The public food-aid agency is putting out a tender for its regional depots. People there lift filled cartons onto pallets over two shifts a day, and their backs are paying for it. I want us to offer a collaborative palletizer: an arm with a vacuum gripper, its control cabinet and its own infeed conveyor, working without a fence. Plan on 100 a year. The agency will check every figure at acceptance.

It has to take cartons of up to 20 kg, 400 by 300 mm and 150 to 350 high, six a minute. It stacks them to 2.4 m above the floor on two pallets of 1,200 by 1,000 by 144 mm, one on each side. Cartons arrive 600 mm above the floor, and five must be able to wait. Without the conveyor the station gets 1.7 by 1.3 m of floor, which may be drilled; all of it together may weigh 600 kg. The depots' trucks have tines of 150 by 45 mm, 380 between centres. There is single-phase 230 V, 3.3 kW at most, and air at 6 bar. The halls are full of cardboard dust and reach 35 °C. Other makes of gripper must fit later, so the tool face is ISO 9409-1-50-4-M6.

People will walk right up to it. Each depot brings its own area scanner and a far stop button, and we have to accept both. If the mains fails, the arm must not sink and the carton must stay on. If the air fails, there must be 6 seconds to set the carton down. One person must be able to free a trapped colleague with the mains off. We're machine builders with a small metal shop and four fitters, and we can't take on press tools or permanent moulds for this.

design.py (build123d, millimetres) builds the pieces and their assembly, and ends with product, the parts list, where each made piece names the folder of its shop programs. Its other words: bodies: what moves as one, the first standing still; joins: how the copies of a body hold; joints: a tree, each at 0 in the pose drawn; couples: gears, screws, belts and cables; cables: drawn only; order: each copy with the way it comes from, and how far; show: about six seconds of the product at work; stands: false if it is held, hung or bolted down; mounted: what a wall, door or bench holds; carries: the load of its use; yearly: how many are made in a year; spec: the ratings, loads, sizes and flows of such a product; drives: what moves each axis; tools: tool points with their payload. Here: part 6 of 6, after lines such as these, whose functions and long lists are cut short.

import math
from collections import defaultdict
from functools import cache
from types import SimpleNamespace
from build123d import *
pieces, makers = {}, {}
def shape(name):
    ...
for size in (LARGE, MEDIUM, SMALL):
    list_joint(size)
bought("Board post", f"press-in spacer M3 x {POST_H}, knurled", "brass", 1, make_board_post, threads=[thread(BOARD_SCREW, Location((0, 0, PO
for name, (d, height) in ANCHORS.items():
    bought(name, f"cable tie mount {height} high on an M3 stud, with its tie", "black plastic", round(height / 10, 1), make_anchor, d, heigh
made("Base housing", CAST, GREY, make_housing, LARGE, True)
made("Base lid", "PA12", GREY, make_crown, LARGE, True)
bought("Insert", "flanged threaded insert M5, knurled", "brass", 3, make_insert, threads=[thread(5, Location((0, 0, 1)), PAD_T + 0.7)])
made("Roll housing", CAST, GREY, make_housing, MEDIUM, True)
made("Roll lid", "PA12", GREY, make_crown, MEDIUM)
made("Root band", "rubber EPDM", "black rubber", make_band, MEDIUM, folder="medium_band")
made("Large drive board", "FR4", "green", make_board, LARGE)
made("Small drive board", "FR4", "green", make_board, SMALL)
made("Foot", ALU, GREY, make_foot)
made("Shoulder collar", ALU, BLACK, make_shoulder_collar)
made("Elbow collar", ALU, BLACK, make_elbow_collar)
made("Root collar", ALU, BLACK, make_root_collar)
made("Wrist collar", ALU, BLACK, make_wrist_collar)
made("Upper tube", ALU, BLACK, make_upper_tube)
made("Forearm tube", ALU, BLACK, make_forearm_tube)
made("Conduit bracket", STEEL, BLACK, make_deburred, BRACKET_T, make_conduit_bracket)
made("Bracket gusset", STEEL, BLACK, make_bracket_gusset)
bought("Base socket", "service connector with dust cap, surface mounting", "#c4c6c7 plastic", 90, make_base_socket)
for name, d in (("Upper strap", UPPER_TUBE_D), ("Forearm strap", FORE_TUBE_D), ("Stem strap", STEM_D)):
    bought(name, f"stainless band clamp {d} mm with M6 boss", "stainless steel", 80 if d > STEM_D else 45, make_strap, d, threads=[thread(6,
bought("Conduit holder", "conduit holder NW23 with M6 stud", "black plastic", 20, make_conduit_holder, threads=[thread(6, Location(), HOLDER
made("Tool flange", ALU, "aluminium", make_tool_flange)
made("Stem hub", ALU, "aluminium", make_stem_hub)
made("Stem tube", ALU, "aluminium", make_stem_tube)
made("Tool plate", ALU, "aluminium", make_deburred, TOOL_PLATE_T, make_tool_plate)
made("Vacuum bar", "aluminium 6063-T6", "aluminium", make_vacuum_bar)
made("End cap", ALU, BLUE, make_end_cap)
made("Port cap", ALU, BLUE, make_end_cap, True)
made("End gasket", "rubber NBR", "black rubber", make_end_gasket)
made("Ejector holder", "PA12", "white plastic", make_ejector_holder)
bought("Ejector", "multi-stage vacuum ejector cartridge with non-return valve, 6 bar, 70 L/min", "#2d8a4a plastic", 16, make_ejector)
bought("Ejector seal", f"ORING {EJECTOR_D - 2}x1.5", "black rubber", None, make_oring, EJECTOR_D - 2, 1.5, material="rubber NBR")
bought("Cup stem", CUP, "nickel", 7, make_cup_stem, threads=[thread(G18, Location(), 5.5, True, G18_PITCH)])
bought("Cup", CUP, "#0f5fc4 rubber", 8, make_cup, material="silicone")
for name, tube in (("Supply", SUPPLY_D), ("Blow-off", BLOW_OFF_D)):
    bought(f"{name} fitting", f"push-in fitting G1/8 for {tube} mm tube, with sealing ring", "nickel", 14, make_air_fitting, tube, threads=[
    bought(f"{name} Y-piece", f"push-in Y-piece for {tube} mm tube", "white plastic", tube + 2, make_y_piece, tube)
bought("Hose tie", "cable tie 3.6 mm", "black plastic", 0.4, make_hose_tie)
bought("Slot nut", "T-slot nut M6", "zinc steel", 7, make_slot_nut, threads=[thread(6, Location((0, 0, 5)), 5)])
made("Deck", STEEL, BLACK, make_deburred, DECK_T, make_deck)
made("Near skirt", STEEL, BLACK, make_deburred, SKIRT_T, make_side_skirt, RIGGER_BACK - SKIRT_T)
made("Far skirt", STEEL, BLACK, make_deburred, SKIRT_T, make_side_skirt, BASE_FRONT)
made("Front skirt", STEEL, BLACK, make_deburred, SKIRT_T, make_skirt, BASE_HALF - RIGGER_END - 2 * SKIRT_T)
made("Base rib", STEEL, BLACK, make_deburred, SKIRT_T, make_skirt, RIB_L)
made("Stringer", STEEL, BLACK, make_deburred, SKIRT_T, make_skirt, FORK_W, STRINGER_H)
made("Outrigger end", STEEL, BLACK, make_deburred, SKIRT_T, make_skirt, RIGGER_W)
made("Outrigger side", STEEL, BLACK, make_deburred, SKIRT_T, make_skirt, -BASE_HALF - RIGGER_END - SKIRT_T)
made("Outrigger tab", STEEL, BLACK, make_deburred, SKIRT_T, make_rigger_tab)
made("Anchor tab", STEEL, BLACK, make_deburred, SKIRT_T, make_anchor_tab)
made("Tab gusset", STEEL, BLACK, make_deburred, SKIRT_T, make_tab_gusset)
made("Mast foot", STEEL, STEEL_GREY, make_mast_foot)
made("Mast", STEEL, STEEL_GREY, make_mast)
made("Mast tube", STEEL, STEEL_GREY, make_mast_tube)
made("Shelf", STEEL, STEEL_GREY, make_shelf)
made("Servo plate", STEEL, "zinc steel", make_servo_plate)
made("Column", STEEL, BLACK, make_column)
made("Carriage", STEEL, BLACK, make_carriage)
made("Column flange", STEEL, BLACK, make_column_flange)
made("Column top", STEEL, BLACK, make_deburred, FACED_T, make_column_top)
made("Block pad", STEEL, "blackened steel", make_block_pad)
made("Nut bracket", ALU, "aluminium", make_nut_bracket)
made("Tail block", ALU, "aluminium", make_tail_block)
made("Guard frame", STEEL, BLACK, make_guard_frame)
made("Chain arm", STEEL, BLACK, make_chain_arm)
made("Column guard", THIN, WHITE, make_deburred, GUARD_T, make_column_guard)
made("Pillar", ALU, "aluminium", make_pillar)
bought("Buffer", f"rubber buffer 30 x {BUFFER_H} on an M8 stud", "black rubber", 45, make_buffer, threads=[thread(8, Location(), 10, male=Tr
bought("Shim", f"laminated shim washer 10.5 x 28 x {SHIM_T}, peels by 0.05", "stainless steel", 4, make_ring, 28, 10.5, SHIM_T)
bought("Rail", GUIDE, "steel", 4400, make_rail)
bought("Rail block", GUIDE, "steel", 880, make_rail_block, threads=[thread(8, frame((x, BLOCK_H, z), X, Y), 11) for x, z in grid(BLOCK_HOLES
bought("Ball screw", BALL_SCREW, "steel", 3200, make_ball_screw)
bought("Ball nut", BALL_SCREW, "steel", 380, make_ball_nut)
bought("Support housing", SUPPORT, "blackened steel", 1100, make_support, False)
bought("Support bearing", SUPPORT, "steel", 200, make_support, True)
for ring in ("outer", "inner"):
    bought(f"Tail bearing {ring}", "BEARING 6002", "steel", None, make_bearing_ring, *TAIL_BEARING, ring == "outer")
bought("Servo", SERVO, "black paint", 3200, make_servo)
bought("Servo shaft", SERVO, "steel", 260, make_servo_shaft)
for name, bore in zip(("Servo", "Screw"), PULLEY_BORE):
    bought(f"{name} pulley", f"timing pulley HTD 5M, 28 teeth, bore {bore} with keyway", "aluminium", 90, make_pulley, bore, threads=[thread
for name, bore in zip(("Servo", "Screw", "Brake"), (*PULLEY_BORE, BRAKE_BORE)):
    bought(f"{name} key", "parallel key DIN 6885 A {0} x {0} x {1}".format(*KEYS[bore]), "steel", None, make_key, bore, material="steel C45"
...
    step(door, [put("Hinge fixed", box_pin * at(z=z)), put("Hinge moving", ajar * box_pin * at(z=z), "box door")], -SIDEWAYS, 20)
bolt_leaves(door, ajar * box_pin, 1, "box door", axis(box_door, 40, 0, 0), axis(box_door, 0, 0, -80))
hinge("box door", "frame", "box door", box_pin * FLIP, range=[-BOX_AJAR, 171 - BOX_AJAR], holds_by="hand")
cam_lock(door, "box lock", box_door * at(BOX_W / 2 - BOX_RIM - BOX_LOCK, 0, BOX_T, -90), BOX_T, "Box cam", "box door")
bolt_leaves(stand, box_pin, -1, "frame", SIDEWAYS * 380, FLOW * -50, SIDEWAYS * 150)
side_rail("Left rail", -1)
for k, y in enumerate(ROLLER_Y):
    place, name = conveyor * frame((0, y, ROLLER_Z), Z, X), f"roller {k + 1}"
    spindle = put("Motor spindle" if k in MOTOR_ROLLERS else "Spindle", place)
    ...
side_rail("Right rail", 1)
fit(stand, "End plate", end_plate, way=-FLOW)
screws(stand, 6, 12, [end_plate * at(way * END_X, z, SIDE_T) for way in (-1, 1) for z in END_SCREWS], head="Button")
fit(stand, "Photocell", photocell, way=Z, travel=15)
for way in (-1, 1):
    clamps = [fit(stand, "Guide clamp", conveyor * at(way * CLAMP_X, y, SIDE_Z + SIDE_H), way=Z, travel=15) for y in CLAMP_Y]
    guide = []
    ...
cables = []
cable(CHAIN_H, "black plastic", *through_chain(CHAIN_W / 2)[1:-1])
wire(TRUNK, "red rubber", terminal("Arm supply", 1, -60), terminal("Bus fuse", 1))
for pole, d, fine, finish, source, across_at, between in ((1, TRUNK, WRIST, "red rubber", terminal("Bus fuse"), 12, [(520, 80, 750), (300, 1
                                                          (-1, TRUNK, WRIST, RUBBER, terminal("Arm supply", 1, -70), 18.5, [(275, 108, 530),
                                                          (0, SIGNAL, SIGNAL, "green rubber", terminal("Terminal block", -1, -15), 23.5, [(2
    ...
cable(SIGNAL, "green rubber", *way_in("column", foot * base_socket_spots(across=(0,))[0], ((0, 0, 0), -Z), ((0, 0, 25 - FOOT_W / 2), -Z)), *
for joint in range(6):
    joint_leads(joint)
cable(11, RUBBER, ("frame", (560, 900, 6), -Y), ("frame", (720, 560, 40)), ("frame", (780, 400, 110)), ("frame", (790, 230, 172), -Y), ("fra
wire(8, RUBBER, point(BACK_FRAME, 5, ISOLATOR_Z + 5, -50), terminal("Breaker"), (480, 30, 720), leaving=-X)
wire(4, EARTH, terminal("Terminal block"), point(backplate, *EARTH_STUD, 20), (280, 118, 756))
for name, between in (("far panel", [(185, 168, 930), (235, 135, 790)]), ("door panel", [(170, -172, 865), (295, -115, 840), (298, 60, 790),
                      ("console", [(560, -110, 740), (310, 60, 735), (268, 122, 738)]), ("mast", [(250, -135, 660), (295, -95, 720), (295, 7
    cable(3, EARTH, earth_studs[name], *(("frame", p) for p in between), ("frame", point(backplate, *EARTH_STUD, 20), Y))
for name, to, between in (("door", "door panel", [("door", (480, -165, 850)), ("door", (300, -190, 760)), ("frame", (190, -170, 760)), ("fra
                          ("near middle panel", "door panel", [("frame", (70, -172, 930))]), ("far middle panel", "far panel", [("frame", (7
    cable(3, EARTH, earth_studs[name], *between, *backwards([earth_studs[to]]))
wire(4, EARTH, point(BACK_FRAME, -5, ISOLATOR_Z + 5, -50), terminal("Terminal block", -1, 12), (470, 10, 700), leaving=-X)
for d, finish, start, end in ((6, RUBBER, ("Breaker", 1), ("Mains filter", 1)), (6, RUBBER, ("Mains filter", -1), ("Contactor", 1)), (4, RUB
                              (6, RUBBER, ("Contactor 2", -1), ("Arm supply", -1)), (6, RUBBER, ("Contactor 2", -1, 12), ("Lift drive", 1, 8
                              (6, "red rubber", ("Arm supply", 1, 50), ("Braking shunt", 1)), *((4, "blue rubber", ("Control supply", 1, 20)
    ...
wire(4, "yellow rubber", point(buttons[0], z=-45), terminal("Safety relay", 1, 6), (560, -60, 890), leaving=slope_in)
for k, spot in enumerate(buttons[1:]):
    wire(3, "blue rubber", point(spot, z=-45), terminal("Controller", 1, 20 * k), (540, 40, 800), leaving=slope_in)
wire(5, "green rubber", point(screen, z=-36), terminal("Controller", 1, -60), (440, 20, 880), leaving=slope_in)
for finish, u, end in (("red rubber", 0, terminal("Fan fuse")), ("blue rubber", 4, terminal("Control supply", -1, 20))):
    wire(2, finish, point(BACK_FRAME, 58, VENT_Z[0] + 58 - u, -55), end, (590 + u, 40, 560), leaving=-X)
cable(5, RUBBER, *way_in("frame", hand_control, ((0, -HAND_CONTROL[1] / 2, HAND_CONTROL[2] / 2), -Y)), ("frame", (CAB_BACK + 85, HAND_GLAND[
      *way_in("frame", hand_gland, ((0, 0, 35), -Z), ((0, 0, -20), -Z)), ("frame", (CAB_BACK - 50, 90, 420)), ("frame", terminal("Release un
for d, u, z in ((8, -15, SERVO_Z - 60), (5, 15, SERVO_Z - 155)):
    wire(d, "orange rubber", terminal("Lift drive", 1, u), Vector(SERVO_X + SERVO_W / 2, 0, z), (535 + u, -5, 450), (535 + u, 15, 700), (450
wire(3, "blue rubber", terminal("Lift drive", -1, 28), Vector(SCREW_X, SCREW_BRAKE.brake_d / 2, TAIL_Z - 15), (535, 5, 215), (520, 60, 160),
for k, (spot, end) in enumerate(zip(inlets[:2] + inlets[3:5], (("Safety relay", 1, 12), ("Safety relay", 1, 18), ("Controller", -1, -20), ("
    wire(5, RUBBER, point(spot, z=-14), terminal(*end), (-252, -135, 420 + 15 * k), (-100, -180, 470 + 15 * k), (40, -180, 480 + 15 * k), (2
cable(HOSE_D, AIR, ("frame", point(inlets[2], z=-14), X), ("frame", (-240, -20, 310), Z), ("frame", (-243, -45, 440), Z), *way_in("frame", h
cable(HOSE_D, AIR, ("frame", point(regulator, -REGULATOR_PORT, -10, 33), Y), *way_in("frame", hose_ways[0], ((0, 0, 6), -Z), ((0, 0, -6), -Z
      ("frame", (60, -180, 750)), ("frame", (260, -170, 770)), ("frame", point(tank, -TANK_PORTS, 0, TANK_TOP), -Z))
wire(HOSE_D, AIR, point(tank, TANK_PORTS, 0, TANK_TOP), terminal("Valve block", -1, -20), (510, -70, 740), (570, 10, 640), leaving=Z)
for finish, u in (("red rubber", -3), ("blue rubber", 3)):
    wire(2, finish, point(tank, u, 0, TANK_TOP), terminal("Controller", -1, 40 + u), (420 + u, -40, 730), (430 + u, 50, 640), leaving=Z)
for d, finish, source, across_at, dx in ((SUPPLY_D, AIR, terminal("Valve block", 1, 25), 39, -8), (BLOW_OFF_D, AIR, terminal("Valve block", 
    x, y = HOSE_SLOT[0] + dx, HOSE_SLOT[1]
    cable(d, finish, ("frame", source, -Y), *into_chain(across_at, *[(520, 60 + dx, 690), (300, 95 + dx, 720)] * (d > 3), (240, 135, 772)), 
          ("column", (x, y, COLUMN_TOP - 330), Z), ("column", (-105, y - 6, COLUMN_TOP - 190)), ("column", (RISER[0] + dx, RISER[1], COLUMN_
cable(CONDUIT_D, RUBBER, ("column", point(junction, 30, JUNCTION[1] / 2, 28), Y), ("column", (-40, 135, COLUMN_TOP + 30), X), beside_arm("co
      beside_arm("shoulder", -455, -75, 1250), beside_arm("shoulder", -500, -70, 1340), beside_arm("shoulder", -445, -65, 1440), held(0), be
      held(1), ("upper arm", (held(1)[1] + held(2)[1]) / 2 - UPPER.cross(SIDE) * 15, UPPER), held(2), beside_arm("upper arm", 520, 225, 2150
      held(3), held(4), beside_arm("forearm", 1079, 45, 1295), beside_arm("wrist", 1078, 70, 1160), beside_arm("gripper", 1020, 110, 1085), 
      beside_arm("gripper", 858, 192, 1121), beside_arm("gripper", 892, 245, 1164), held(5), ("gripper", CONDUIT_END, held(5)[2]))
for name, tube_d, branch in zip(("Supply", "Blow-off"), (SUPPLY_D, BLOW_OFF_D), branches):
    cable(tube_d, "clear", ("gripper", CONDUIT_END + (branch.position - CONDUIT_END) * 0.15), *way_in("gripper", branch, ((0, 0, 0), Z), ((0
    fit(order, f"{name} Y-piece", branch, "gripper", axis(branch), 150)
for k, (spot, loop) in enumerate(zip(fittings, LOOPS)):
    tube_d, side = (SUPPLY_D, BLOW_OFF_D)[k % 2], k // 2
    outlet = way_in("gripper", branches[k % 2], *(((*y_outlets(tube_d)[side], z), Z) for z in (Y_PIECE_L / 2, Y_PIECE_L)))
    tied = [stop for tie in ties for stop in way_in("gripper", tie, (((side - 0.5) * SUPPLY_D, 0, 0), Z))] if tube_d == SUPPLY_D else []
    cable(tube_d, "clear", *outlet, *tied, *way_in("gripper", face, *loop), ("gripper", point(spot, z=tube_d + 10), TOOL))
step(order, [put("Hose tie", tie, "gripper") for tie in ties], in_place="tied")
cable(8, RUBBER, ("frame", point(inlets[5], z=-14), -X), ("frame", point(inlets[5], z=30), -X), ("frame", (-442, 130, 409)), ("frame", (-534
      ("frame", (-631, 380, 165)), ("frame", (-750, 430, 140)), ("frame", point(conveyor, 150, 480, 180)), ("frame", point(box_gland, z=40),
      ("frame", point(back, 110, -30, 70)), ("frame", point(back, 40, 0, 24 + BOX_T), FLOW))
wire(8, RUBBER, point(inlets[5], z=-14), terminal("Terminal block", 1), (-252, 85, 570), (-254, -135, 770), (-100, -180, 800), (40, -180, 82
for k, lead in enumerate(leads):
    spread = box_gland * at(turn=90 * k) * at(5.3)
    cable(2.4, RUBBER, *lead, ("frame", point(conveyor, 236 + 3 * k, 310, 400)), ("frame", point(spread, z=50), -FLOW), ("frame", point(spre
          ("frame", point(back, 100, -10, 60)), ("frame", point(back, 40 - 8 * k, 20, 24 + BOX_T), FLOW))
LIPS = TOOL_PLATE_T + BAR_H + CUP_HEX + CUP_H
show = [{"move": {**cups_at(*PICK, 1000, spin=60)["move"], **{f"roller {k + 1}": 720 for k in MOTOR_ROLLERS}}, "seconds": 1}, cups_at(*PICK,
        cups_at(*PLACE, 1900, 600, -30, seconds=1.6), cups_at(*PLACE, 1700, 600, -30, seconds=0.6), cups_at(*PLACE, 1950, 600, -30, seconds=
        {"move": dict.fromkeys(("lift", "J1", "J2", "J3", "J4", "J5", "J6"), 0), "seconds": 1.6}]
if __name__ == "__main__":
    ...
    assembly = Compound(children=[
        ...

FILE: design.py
        *[place * shape("Button screw M5x10") for place in places["Button screw M5x10"]],  # Button screw M5x10
        *[place * shape("Hand control") for place in places["Hand control"]],  # Hand control
        *[place * shape("Dowel 10x24") for place in places["Dowel 10x24"]],  # Dowel 10x24
        *[place * shape("Foot") for place in places["Foot"]],  # Foot
        *[place * shape("Washer M12") for place in places["Washer M12"]],  # Washer M12

        *[place * shape("Cap screw M12x35") for place in places["Cap screw M12x35"]],  # Cap screw M12x35
        *[place * shape("Large rotor shaft") for place in places["Large rotor shaft"]],  # Large rotor shaft
        *[place * shape("Large magnet ring") for place in places["Large magnet ring"]],  # Large magnet ring
        *[place * shape("Large bearing outer") for place in places["Large bearing outer"]],  # Large bearing outer
        *[place * shape("Large bearing inner") for place in places["Large bearing inner"]],  # Large bearing inner
        *[place * shape("Large motor can") for place in places["Large motor can"]],  # Large motor can
        *[place * shape("Large lead bush") for place in places["Large lead bush"]],  # Large lead bush
        *[place * shape("Large wave washer") for place in places["Large wave washer"]],  # Large wave washer
        *[place * shape("Large stator") for place in places["Large stator"]],  # Large stator
        *[place * shape("Large front plate") for place in places["Large front plate"]],  # Large front plate
        *[place * shape("Large brake disc") for place in places["Large brake disc"]],  # Large brake disc
        *[place * shape("Large brake") for place in places["Large brake"]],  # Large brake
        *[place * shape("Cap screw M4x30") for place in places["Cap screw M4x30"]],  # Cap screw M4x30
        *[place * shape("Large motor ring") for place in places["Large motor ring"]],  # Large motor ring
        *[place * shape("Large wave generator") for place in places["Large wave generator"]],  # Large wave generator
        *[place * shape("Base housing") for place in places["Base housing"]],  # Base housing
        *[place * shape("Large circular spline") for place in places["Large circular spline"]],  # Large circular spline
        *[place * shape("Large gear case") for place in places["Large gear case"]],  # Large gear case
        *[place * shape("Large outer race") for place in places["Large outer race"]],  # Large outer race
        *[place * shape("Large inner race") for place in places["Large inner race"]],  # Large inner race
        *[place * shape("Cap screw M5x20") for place in places["Cap screw M5x20"]],  # Cap screw M5x20
        *[place * shape("Large felt ring") for place in places["Large felt ring"]],  # Large felt ring
        *[place * shape("Large output flange") for place in places["Large output flange"]],  # Large output flange
        *[place * shape("Dowel 4x8") for place in places["Dowel 4x8"]],  # Dowel 4x8
        *[place * shape("Large flexspline") for place in places["Large flexspline"]],  # Large flexspline
        *[place * shape("Large clamp ring") for place in places["Large clamp ring"]],  # Large clamp ring
        *[place * shape("Cap screw M14x30") for place in places["Cap screw M14x30"]],  # Cap screw M14x30
        *[place * shape("Large cable tube") for place in places["Large cable tube"]],  # Large cable tube
        *[place * shape("Large V-ring") for place in places["Large V-ring"]],  # Large V-ring
        *[place * shape("Large mouth bush") for place in places["Large mouth bush"]],  # Large mouth bush
        *[place * shape("Large encoder hub") for place in places["Large encoder hub"]],  # Large encoder hub
        *[place * shape("Steady 6707 outer") for place in places["Steady 6707 outer"]],  # Steady 6707 outer
        *[place * shape("Steady 6707 inner") for place in places["Steady 6707 inner"]],  # Steady 6707 inner
        *[place * shape("Large output ring") for place in places["Large output ring"]],  # Large output ring
        *[place * shape("Large board carrier") for place in places["Large board carrier"]],  # Large board carrier
        *[place * shape("Board post") for place in places["Board post"]],  # Board post
        *[place * shape("Large encoder reader") for place in places["Large encoder reader"]],  # Large encoder reader
        *[place * shape("Cap screw M3x6") for place in places["Cap screw M3x6"]],  # Cap screw M3x6
        *[place * shape("Cap screw M4x40") for place in places["Cap screw M4x40"]],  # Cap screw M4x40
        *[place * shape("Large hub screw") for place in places["Large hub screw"]],  # Large hub screw
        *[place * shape("High anchor") for place in places["High anchor"]],  # High anchor
        *[place * shape("Large heat pad") for place in places["Large heat pad"]],  # Large heat pad
        *[place * shape("Large drive board") for place in places["Large drive board"]],  # Large drive board
        *[place * shape("Base lid") for place in places["Base lid"]],  # Base lid
        *[place * shape("Insert") for place in places["Insert"]],  # Insert
        *[place * shape("Countersunk screw M6x20") for place in places["Countersunk screw M6x20"]],  # Countersunk screw M6x20
        *[place * shape("Large band") for place in places["Large band"]],  # Large band
        *[place * shape("Base socket") for place in places["Base socket"]],  # Base socket
        *[place * shape("Cap screw M4x20") for place in places["Cap screw M4x20"]],  # Cap screw M4x20
        *[place * shape("Junction box") for place in places["Junction box"]],  # Junction box
        *[place * shape("Conduit bracket") for place in places["Conduit bracket"]],  # Conduit bracket
        *[place * shape("Bracket gusset") for place in places["Bracket gusset"]],  # Bracket gusset
        *[place * shape("Cap screw M5x12") for place in places["Cap screw M5x12"]],  # Cap screw M5x12
        *[place * shape("Conduit holder") for place in places["Conduit holder"]],  # Conduit holder
        *[place * shape("Nut M6") for place in places["Nut M6"]],  # Nut M6
        *[place * shape("Large housing") for place in places["Large housing"]],  # Large housing
        *[place * shape("Large cap") for place in places["Large cap"]],  # Large cap
        *[place * shape("Cap screw M4x16") for place in places["Cap screw M4x16"]],  # Cap screw M4x16
        *[place * shape("Shoulder collar") for place in places["Shoulder collar"]],  # Shoulder collar
        *[place * shape("Upper tube") for place in places["Upper tube"]],  # Upper tube
        *[place * shape("Upper strap") for place in places["Upper strap"]],  # Upper strap
        *[place * shape("Elbow collar") for place in places["Elbow collar"]],  # Elbow collar
        *[place * shape("Dowel 6x8") for place in places["Dowel 6x8"]],  # Dowel 6x8
        *[place * shape("Medium rotor shaft") for place in places["Medium rotor shaft"]],  # Medium rotor shaft
        *[place * shape("Medium magnet ring") for place in places["Medium magnet ring"]],  # Medium magnet ring
        *[place * shape("Medium bearing outer") for place in places["Medium bearing outer"]],  # Medium bearing outer
        *[place * shape("Medium bearing inner") for place in places["Medium bearing inner"]],  # Medium bearing inner
        *[place * shape("Medium motor can") for place in places["Medium motor can"]],  # Medium motor can
        *[place * shape("Medium lead bush") for place in places["Medium lead bush"]],  # Medium lead bush
        *[place * shape("Medium wave washer") for place in places["Medium wave washer"]],  # Medium wave washer
        *[place * shape("Medium stator") for place in places["Medium stator"]],  # Medium stator
        *[place * shape("Medium front plate") for place in places["Medium front plate"]],  # Medium front plate
        *[place * shape("Medium brake disc") for place in places["Medium brake disc"]],  # Medium brake disc
        *[place * shape("Medium brake") for place in places["Medium brake"]],  # Medium brake
        *[place * shape("Medium motor ring") for place in places["Medium motor ring"]],  # Medium motor ring
        *[place * shape("Medium wave generator") for place in places["Medium wave generator"]],  # Medium wave generator
        *[place * shape("Medium housing") for place in places["Medium housing"]],  # Medium housing
        *[place * shape("Medium circular spline") for place in places["Medium circular spline"]],  # Medium circular spline
        *[place * shape("Medium gear case") for place in places["Medium gear case"]],  # Medium gear case
        *[place * shape("Cap screw M6x40") for place in places["Cap screw M6x40"]],  # Cap screw M6x40
        *[place * shape("Medium outer race") for place in places["Medium outer race"]],  # Medium outer race
        *[place * shape("Medium inner race") for place in places["Medium inner race"]],  # Medium inner race
        *[place * shape("Medium felt ring") for place in places["Medium felt ring"]],  # Medium felt ring
        *[place * shape("Medium output flange") for place in places["Medium output flange"]],  # Medium output flange
        *[place * shape("Medium flexspline") for place in places["Medium flexspline"]],  # Medium flexspline
        *[place * shape("Medium clamp ring") for place in places["Medium clamp ring"]],  # Medium clamp ring
        *[place * shape("Medium cable tube") for place in places["Medium cable tube"]],  # Medium cable tube
        *[place * shape("Medium V-ring") for place in places["Medium V-ring"]],  # Medium V-ring
        *[place * shape("Medium mouth bush") for place in places["Medium mouth bush"]],  # Medium mouth bush
        *[place * shape("Medium encoder hub") for place in places["Medium encoder hub"]],  # Medium encoder hub
        *[place * shape("Medium output ring") for place in places["Medium output ring"]],  # Medium output ring
        *[place * shape("Medium board carrier") for place in places["Medium board carrier"]],  # Medium board carrier
        *[place * shape("Medium encoder reader") for place in places["Medium encoder reader"]],  # Medium encoder reader
        *[place * shape("Medium hub screw") for place in places["Medium hub screw"]],  # Medium hub screw
        *[place * shape("Low anchor") for place in places["Low anchor"]],  # Low anchor
        *[place * shape("Medium heat pad") for place in places["Medium heat pad"]],  # Medium heat pad
        *[place * shape("Medium cap") for place in places["Medium cap"]],  # Medium cap
        *[place * shape("Countersunk screw M5x20") for place in places["Countersunk screw M5x20"]],  # Countersunk screw M5x20
        *[place * shape("Medium band") for place in places["Medium band"]],  # Medium band
        *[place * shape("Roll housing") for place in places["Roll housing"]],  # Roll housing
        *[place * shape("Wrist anchor") for place in places["Wrist anchor"]],  # Wrist anchor
        *[place * shape("Roll lid") for place in places["Roll lid"]],  # Roll lid
        *[place * shape("Root collar") for place in places["Root collar"]],  # Root collar
        *[place * shape("Forearm tube") for place in places["Forearm tube"]],  # Forearm tube
        *[place * shape("Forearm strap") for place in places["Forearm strap"]],  # Forearm strap
        *[place * shape("Wrist collar") for place in places["Wrist collar"]],  # Wrist collar
        *[place * shape("Dowel 3x8") for place in places["Dowel 3x8"]],  # Dowel 3x8
        *[place * shape("Root band") for place in places["Root band"]],  # Root band
        *[place * shape("Small rotor shaft") for place in places["Small rotor shaft"]],  # Small rotor shaft
        *[place * shape("Small magnet ring") for place in places["Small magnet ring"]],  # Small magnet ring
        *[place * shape("Small bearing outer") for place in places["Small bearing outer"]],  # Small bearing outer
        *[place * shape("Small bearing inner") for place in places["Small bearing inner"]],  # Small bearing inner
        *[place * shape("Small motor can") for place in places["Small motor can"]],  # Small motor can
        *[place * shape("Small lead bush") for place in places["Small lead bush"]],  # Small lead bush
        *[place * shape("Small wave washer") for place in places["Small wave washer"]],  # Small wave washer
        *[place * shape("Small stator") for place in places["Small stator"]],  # Small stator
        *[place * shape("Small front plate") for place in places["Small front plate"]],  # Small front plate
        *[place * shape("Small brake disc") for place in places["Small brake disc"]],  # Small brake disc
        *[place * shape("Small brake") for place in places["Small brake"]],  # Small brake
        *[place * shape("Cap screw M3x20") for place in places["Cap screw M3x20"]],  # Cap screw M3x20
        *[place * shape("Small motor ring") for place in places["Small motor ring"]],  # Small motor ring
        *[place * shape("Small wave generator") for place in places["Small wave generator"]],  # Small wave generator
        *[place * shape("Small housing") for place in places["Small housing"]],  # Small housing
        *[place * shape("Small circular spline") for place in places["Small circular spline"]],  # Small circular spline
        *[place * shape("Small gear case") for place in places["Small gear case"]],  # Small gear case
        *[place * shape("Small outer race") for place in places["Small outer race"]],  # Small outer race
        *[place * shape("Small inner race") for place in places["Small inner race"]],  # Small inner race
        *[place * shape("Cap screw M3x12") for place in places["Cap screw M3x12"]],  # Cap screw M3x12
        *[place * shape("Small felt ring") for place in places["Small felt ring"]],  # Small felt ring
        *[place * shape("Small output flange") for place in places["Small output flange"]],  # Small output flange
        *[place * shape("Small flexspline") for place in places["Small flexspline"]],  # Small flexspline
        *[place * shape("Small clamp ring") for place in places["Small clamp ring"]],  # Small clamp ring
        *[place * shape("Small cable tube") for place in places["Small cable tube"]],  # Small cable tube
        *[place * shape("Small V-ring") for place in places["Small V-ring"]],  # Small V-ring
        *[place * shape("Small mouth bush") for place in places["Small mouth bush"]],  # Small mouth bush
        *[place * shape("Small encoder hub") for place in places["Small encoder hub"]],  # Small encoder hub
        *[place * shape("Steady 6704 outer") for place in places["Steady 6704 outer"]],  # Steady 6704 outer
        *[place * shape("Steady 6704 inner") for place in places["Steady 6704 inner"]],  # Steady 6704 inner
        *[place * shape("Small output ring") for place in places["Small output ring"]],  # Small output ring
        *[place * shape("Small board carrier") for place in places["Small board carrier"]],  # Small board carrier
        *[place * shape("Small encoder reader") for place in places["Small encoder reader"]],  # Small encoder reader
        *[place * shape("Cap screw M3x30") for place in places["Cap screw M3x30"]],  # Cap screw M3x30
        *[place * shape("Small hub screw") for place in places["Small hub screw"]],  # Small hub screw
        *[place * shape("Small heat pad") for place in places["Small heat pad"]],  # Small heat pad
        *[place * shape("Small drive board") for place in places["Small drive board"]],  # Small drive board
        *[place * shape("Small cap") for place in places["Small cap"]],  # Small cap
        *[place * shape("Cap screw M3x25") for place in places["Cap screw M3x25"]],  # Cap screw M3x25
        *[place * shape("Countersunk screw M4x16") for place in places["Countersunk screw M4x16"]],  # Countersunk screw M4x16
        *[place * shape("Small band") for place in places["Small band"]],  # Small band
        *[place * shape("Tool flange") for place in places["Tool flange"]],  # Tool flange
        *[place * shape("Tool plate") for place in places["Tool plate"]],  # Tool plate
        *[place * shape("Stem hub") for place in places["Stem hub"]],  # Stem hub
        *[place * shape("Stem tube") for place in places["Stem tube"]],  # Stem tube
        *[place * shape("Stem strap") for place in places["Stem strap"]],  # Stem strap

        *[place * shape("Dowel 6x36") for place in places["Dowel 6x36"]],  # Dowel 6x36
        *[place * shape("Vacuum bar") for place in places["Vacuum bar"]],  # Vacuum bar
        *[place * shape("Slot nut") for place in places["Slot nut"]],  # Slot nut
        *[place * shape("Ejector holder") for place in places["Ejector holder"]],  # Ejector holder
        *[place * shape("Ejector") for place in places["Ejector"]],  # Ejector
        *[place * shape("Ejector seal") for place in places["Ejector seal"]],  # Ejector seal
        *[place * shape("End gasket") for place in places["End gasket"]],  # End gasket
        *[place * shape("End cap") for place in places["End cap"]],  # End cap
        *[place * shape("Port cap") for place in places["Port cap"]],  # Port cap
        *[place * shape("Washer M4") for place in places["Washer M4"]],  # Washer M4
        *[place * shape("Supply fitting") for place in places["Supply fitting"]],  # Supply fitting
        *[place * shape("Blow-off fitting") for place in places["Blow-off fitting"]],  # Blow-off fitting
        *[place * shape("Cup stem") for place in places["Cup stem"]],  # Cup stem
        *[place * shape("Cup") for place in places["Cup"]],  # Cup
        *[place * shape("Lock washer M6") for place in places["Lock washer M6"]],  # Lock washer M6
        *[place * shape("Box leg") for place in places["Box leg"]],  # Box leg
        *[place * shape("Leg plate") for place in places["Leg plate"]],  # Leg plate
        *[place * shape("Cross tube") for place in places["Cross tube"]],  # Cross tube
        *[place * shape("Leg") for place in places["Leg"]],  # Leg
        *[place * shape("Long tube") for place in places["Long tube"]],  # Long tube
        *[place * shape("Stand tube") for place in places["Stand tube"]],  # Stand tube
        *[place * shape("Stand rail") for place in places["Stand rail"]],  # Stand rail
        *[place * shape("Stay") for place in places["Stay"]],  # Stay
        *[place * shape("Levelling foot") for place in places["Levelling foot"]],  # Levelling foot
        *[place * shape("Nut M10") for place in places["Nut M10"]],  # Nut M10
        *[place * shape("Box body") for place in places["Box body"]],  # Box body
        *[place * shape("Box frame") for place in places["Box frame"]],  # Box frame
        *[place * shape("Roller card") for place in places["Roller card"]],  # Roller card
        *[place * shape("Cap screw M4x50") for place in places["Cap screw M4x50"]],  # Cap screw M4x50
        *[place * shape("Nut M4") for place in places["Nut M4"]],  # Nut M4
        *[place * shape("Box door") for place in places["Box door"]],  # Box door
        *[place * shape("Box cam") for place in places["Box cam"]],  # Box cam
        *[place * shape("Left rail") for place in places["Left rail"]],  # Left rail
        *[place * shape("Press nut M6") for place in places["Press nut M6"]],  # Press nut M6
        *[place * shape("Cap screw M10x16") for place in places["Cap screw M10x16"]],  # Cap screw M10x16
        *[place * shape("Spindle") for place in places["Spindle"]],  # Spindle
        *[place * shape("Roller") for place in places["Roller"]],  # Roller
        *[place * shape("Round belt") for place in places["Round belt"]],  # Round belt
        *[place * shape("Motor spindle") for place in places["Motor spindle"]],  # Motor spindle
        *[place * shape("Motor roller") for place in places["Motor roller"]],  # Motor roller
        *[place * shape("Right rail") for place in places["Right rail"]],  # Right rail
        *[place * shape("End plate") for place in places["End plate"]],  # End plate
        *[place * shape("Photocell") for place in places["Photocell"]],  # Photocell
        *[place * shape("Guide clamp") for place in places["Guide clamp"]],  # Guide clamp
        *[place * shape("Guide rod") for place in places["Guide rod"]],  # Guide rod
        *[place * shape("Guide arm") for place in places["Guide arm"]],  # Guide arm
        *[place * shape("Supply Y-piece") for place in places["Supply Y-piece"]],  # Supply Y-piece
        *[place * shape("Blow-off Y-piece") for place in places["Blow-off Y-piece"]],  # Blow-off Y-piece
        *[place * shape("Hose tie") for place in places["Hose tie"]],  # Hose tie
    ])

product = {
    "name": "Collaborative palletizer with twin-bar vacuum gripper",
    "yearly": 100,
    "pieces": pieces,
    "bodies": dict(bodies),
    "joins": joins,
    "joints": joints,
    "couples": couples,
    "drives": drives,
    "tools": [{"on": "Tool plate-1", "at": list(point(plate, z=LIPS)), "payload_kg": 20}],
    "carries": [{"on": ["Tool plate-1"], "newtons": 200}],
    "cables": cables,
    "order": order,
    "show": show,
    "stands": False,
    "mounted": anchors + feet,  # the base is anchored to the floor; the conveyor only stands on it, on its own feet
    # The mass is summed piece by piece, with the conveyor
    "spec": {"grams": 570000, "volts": 230, "watts": 3300},
}
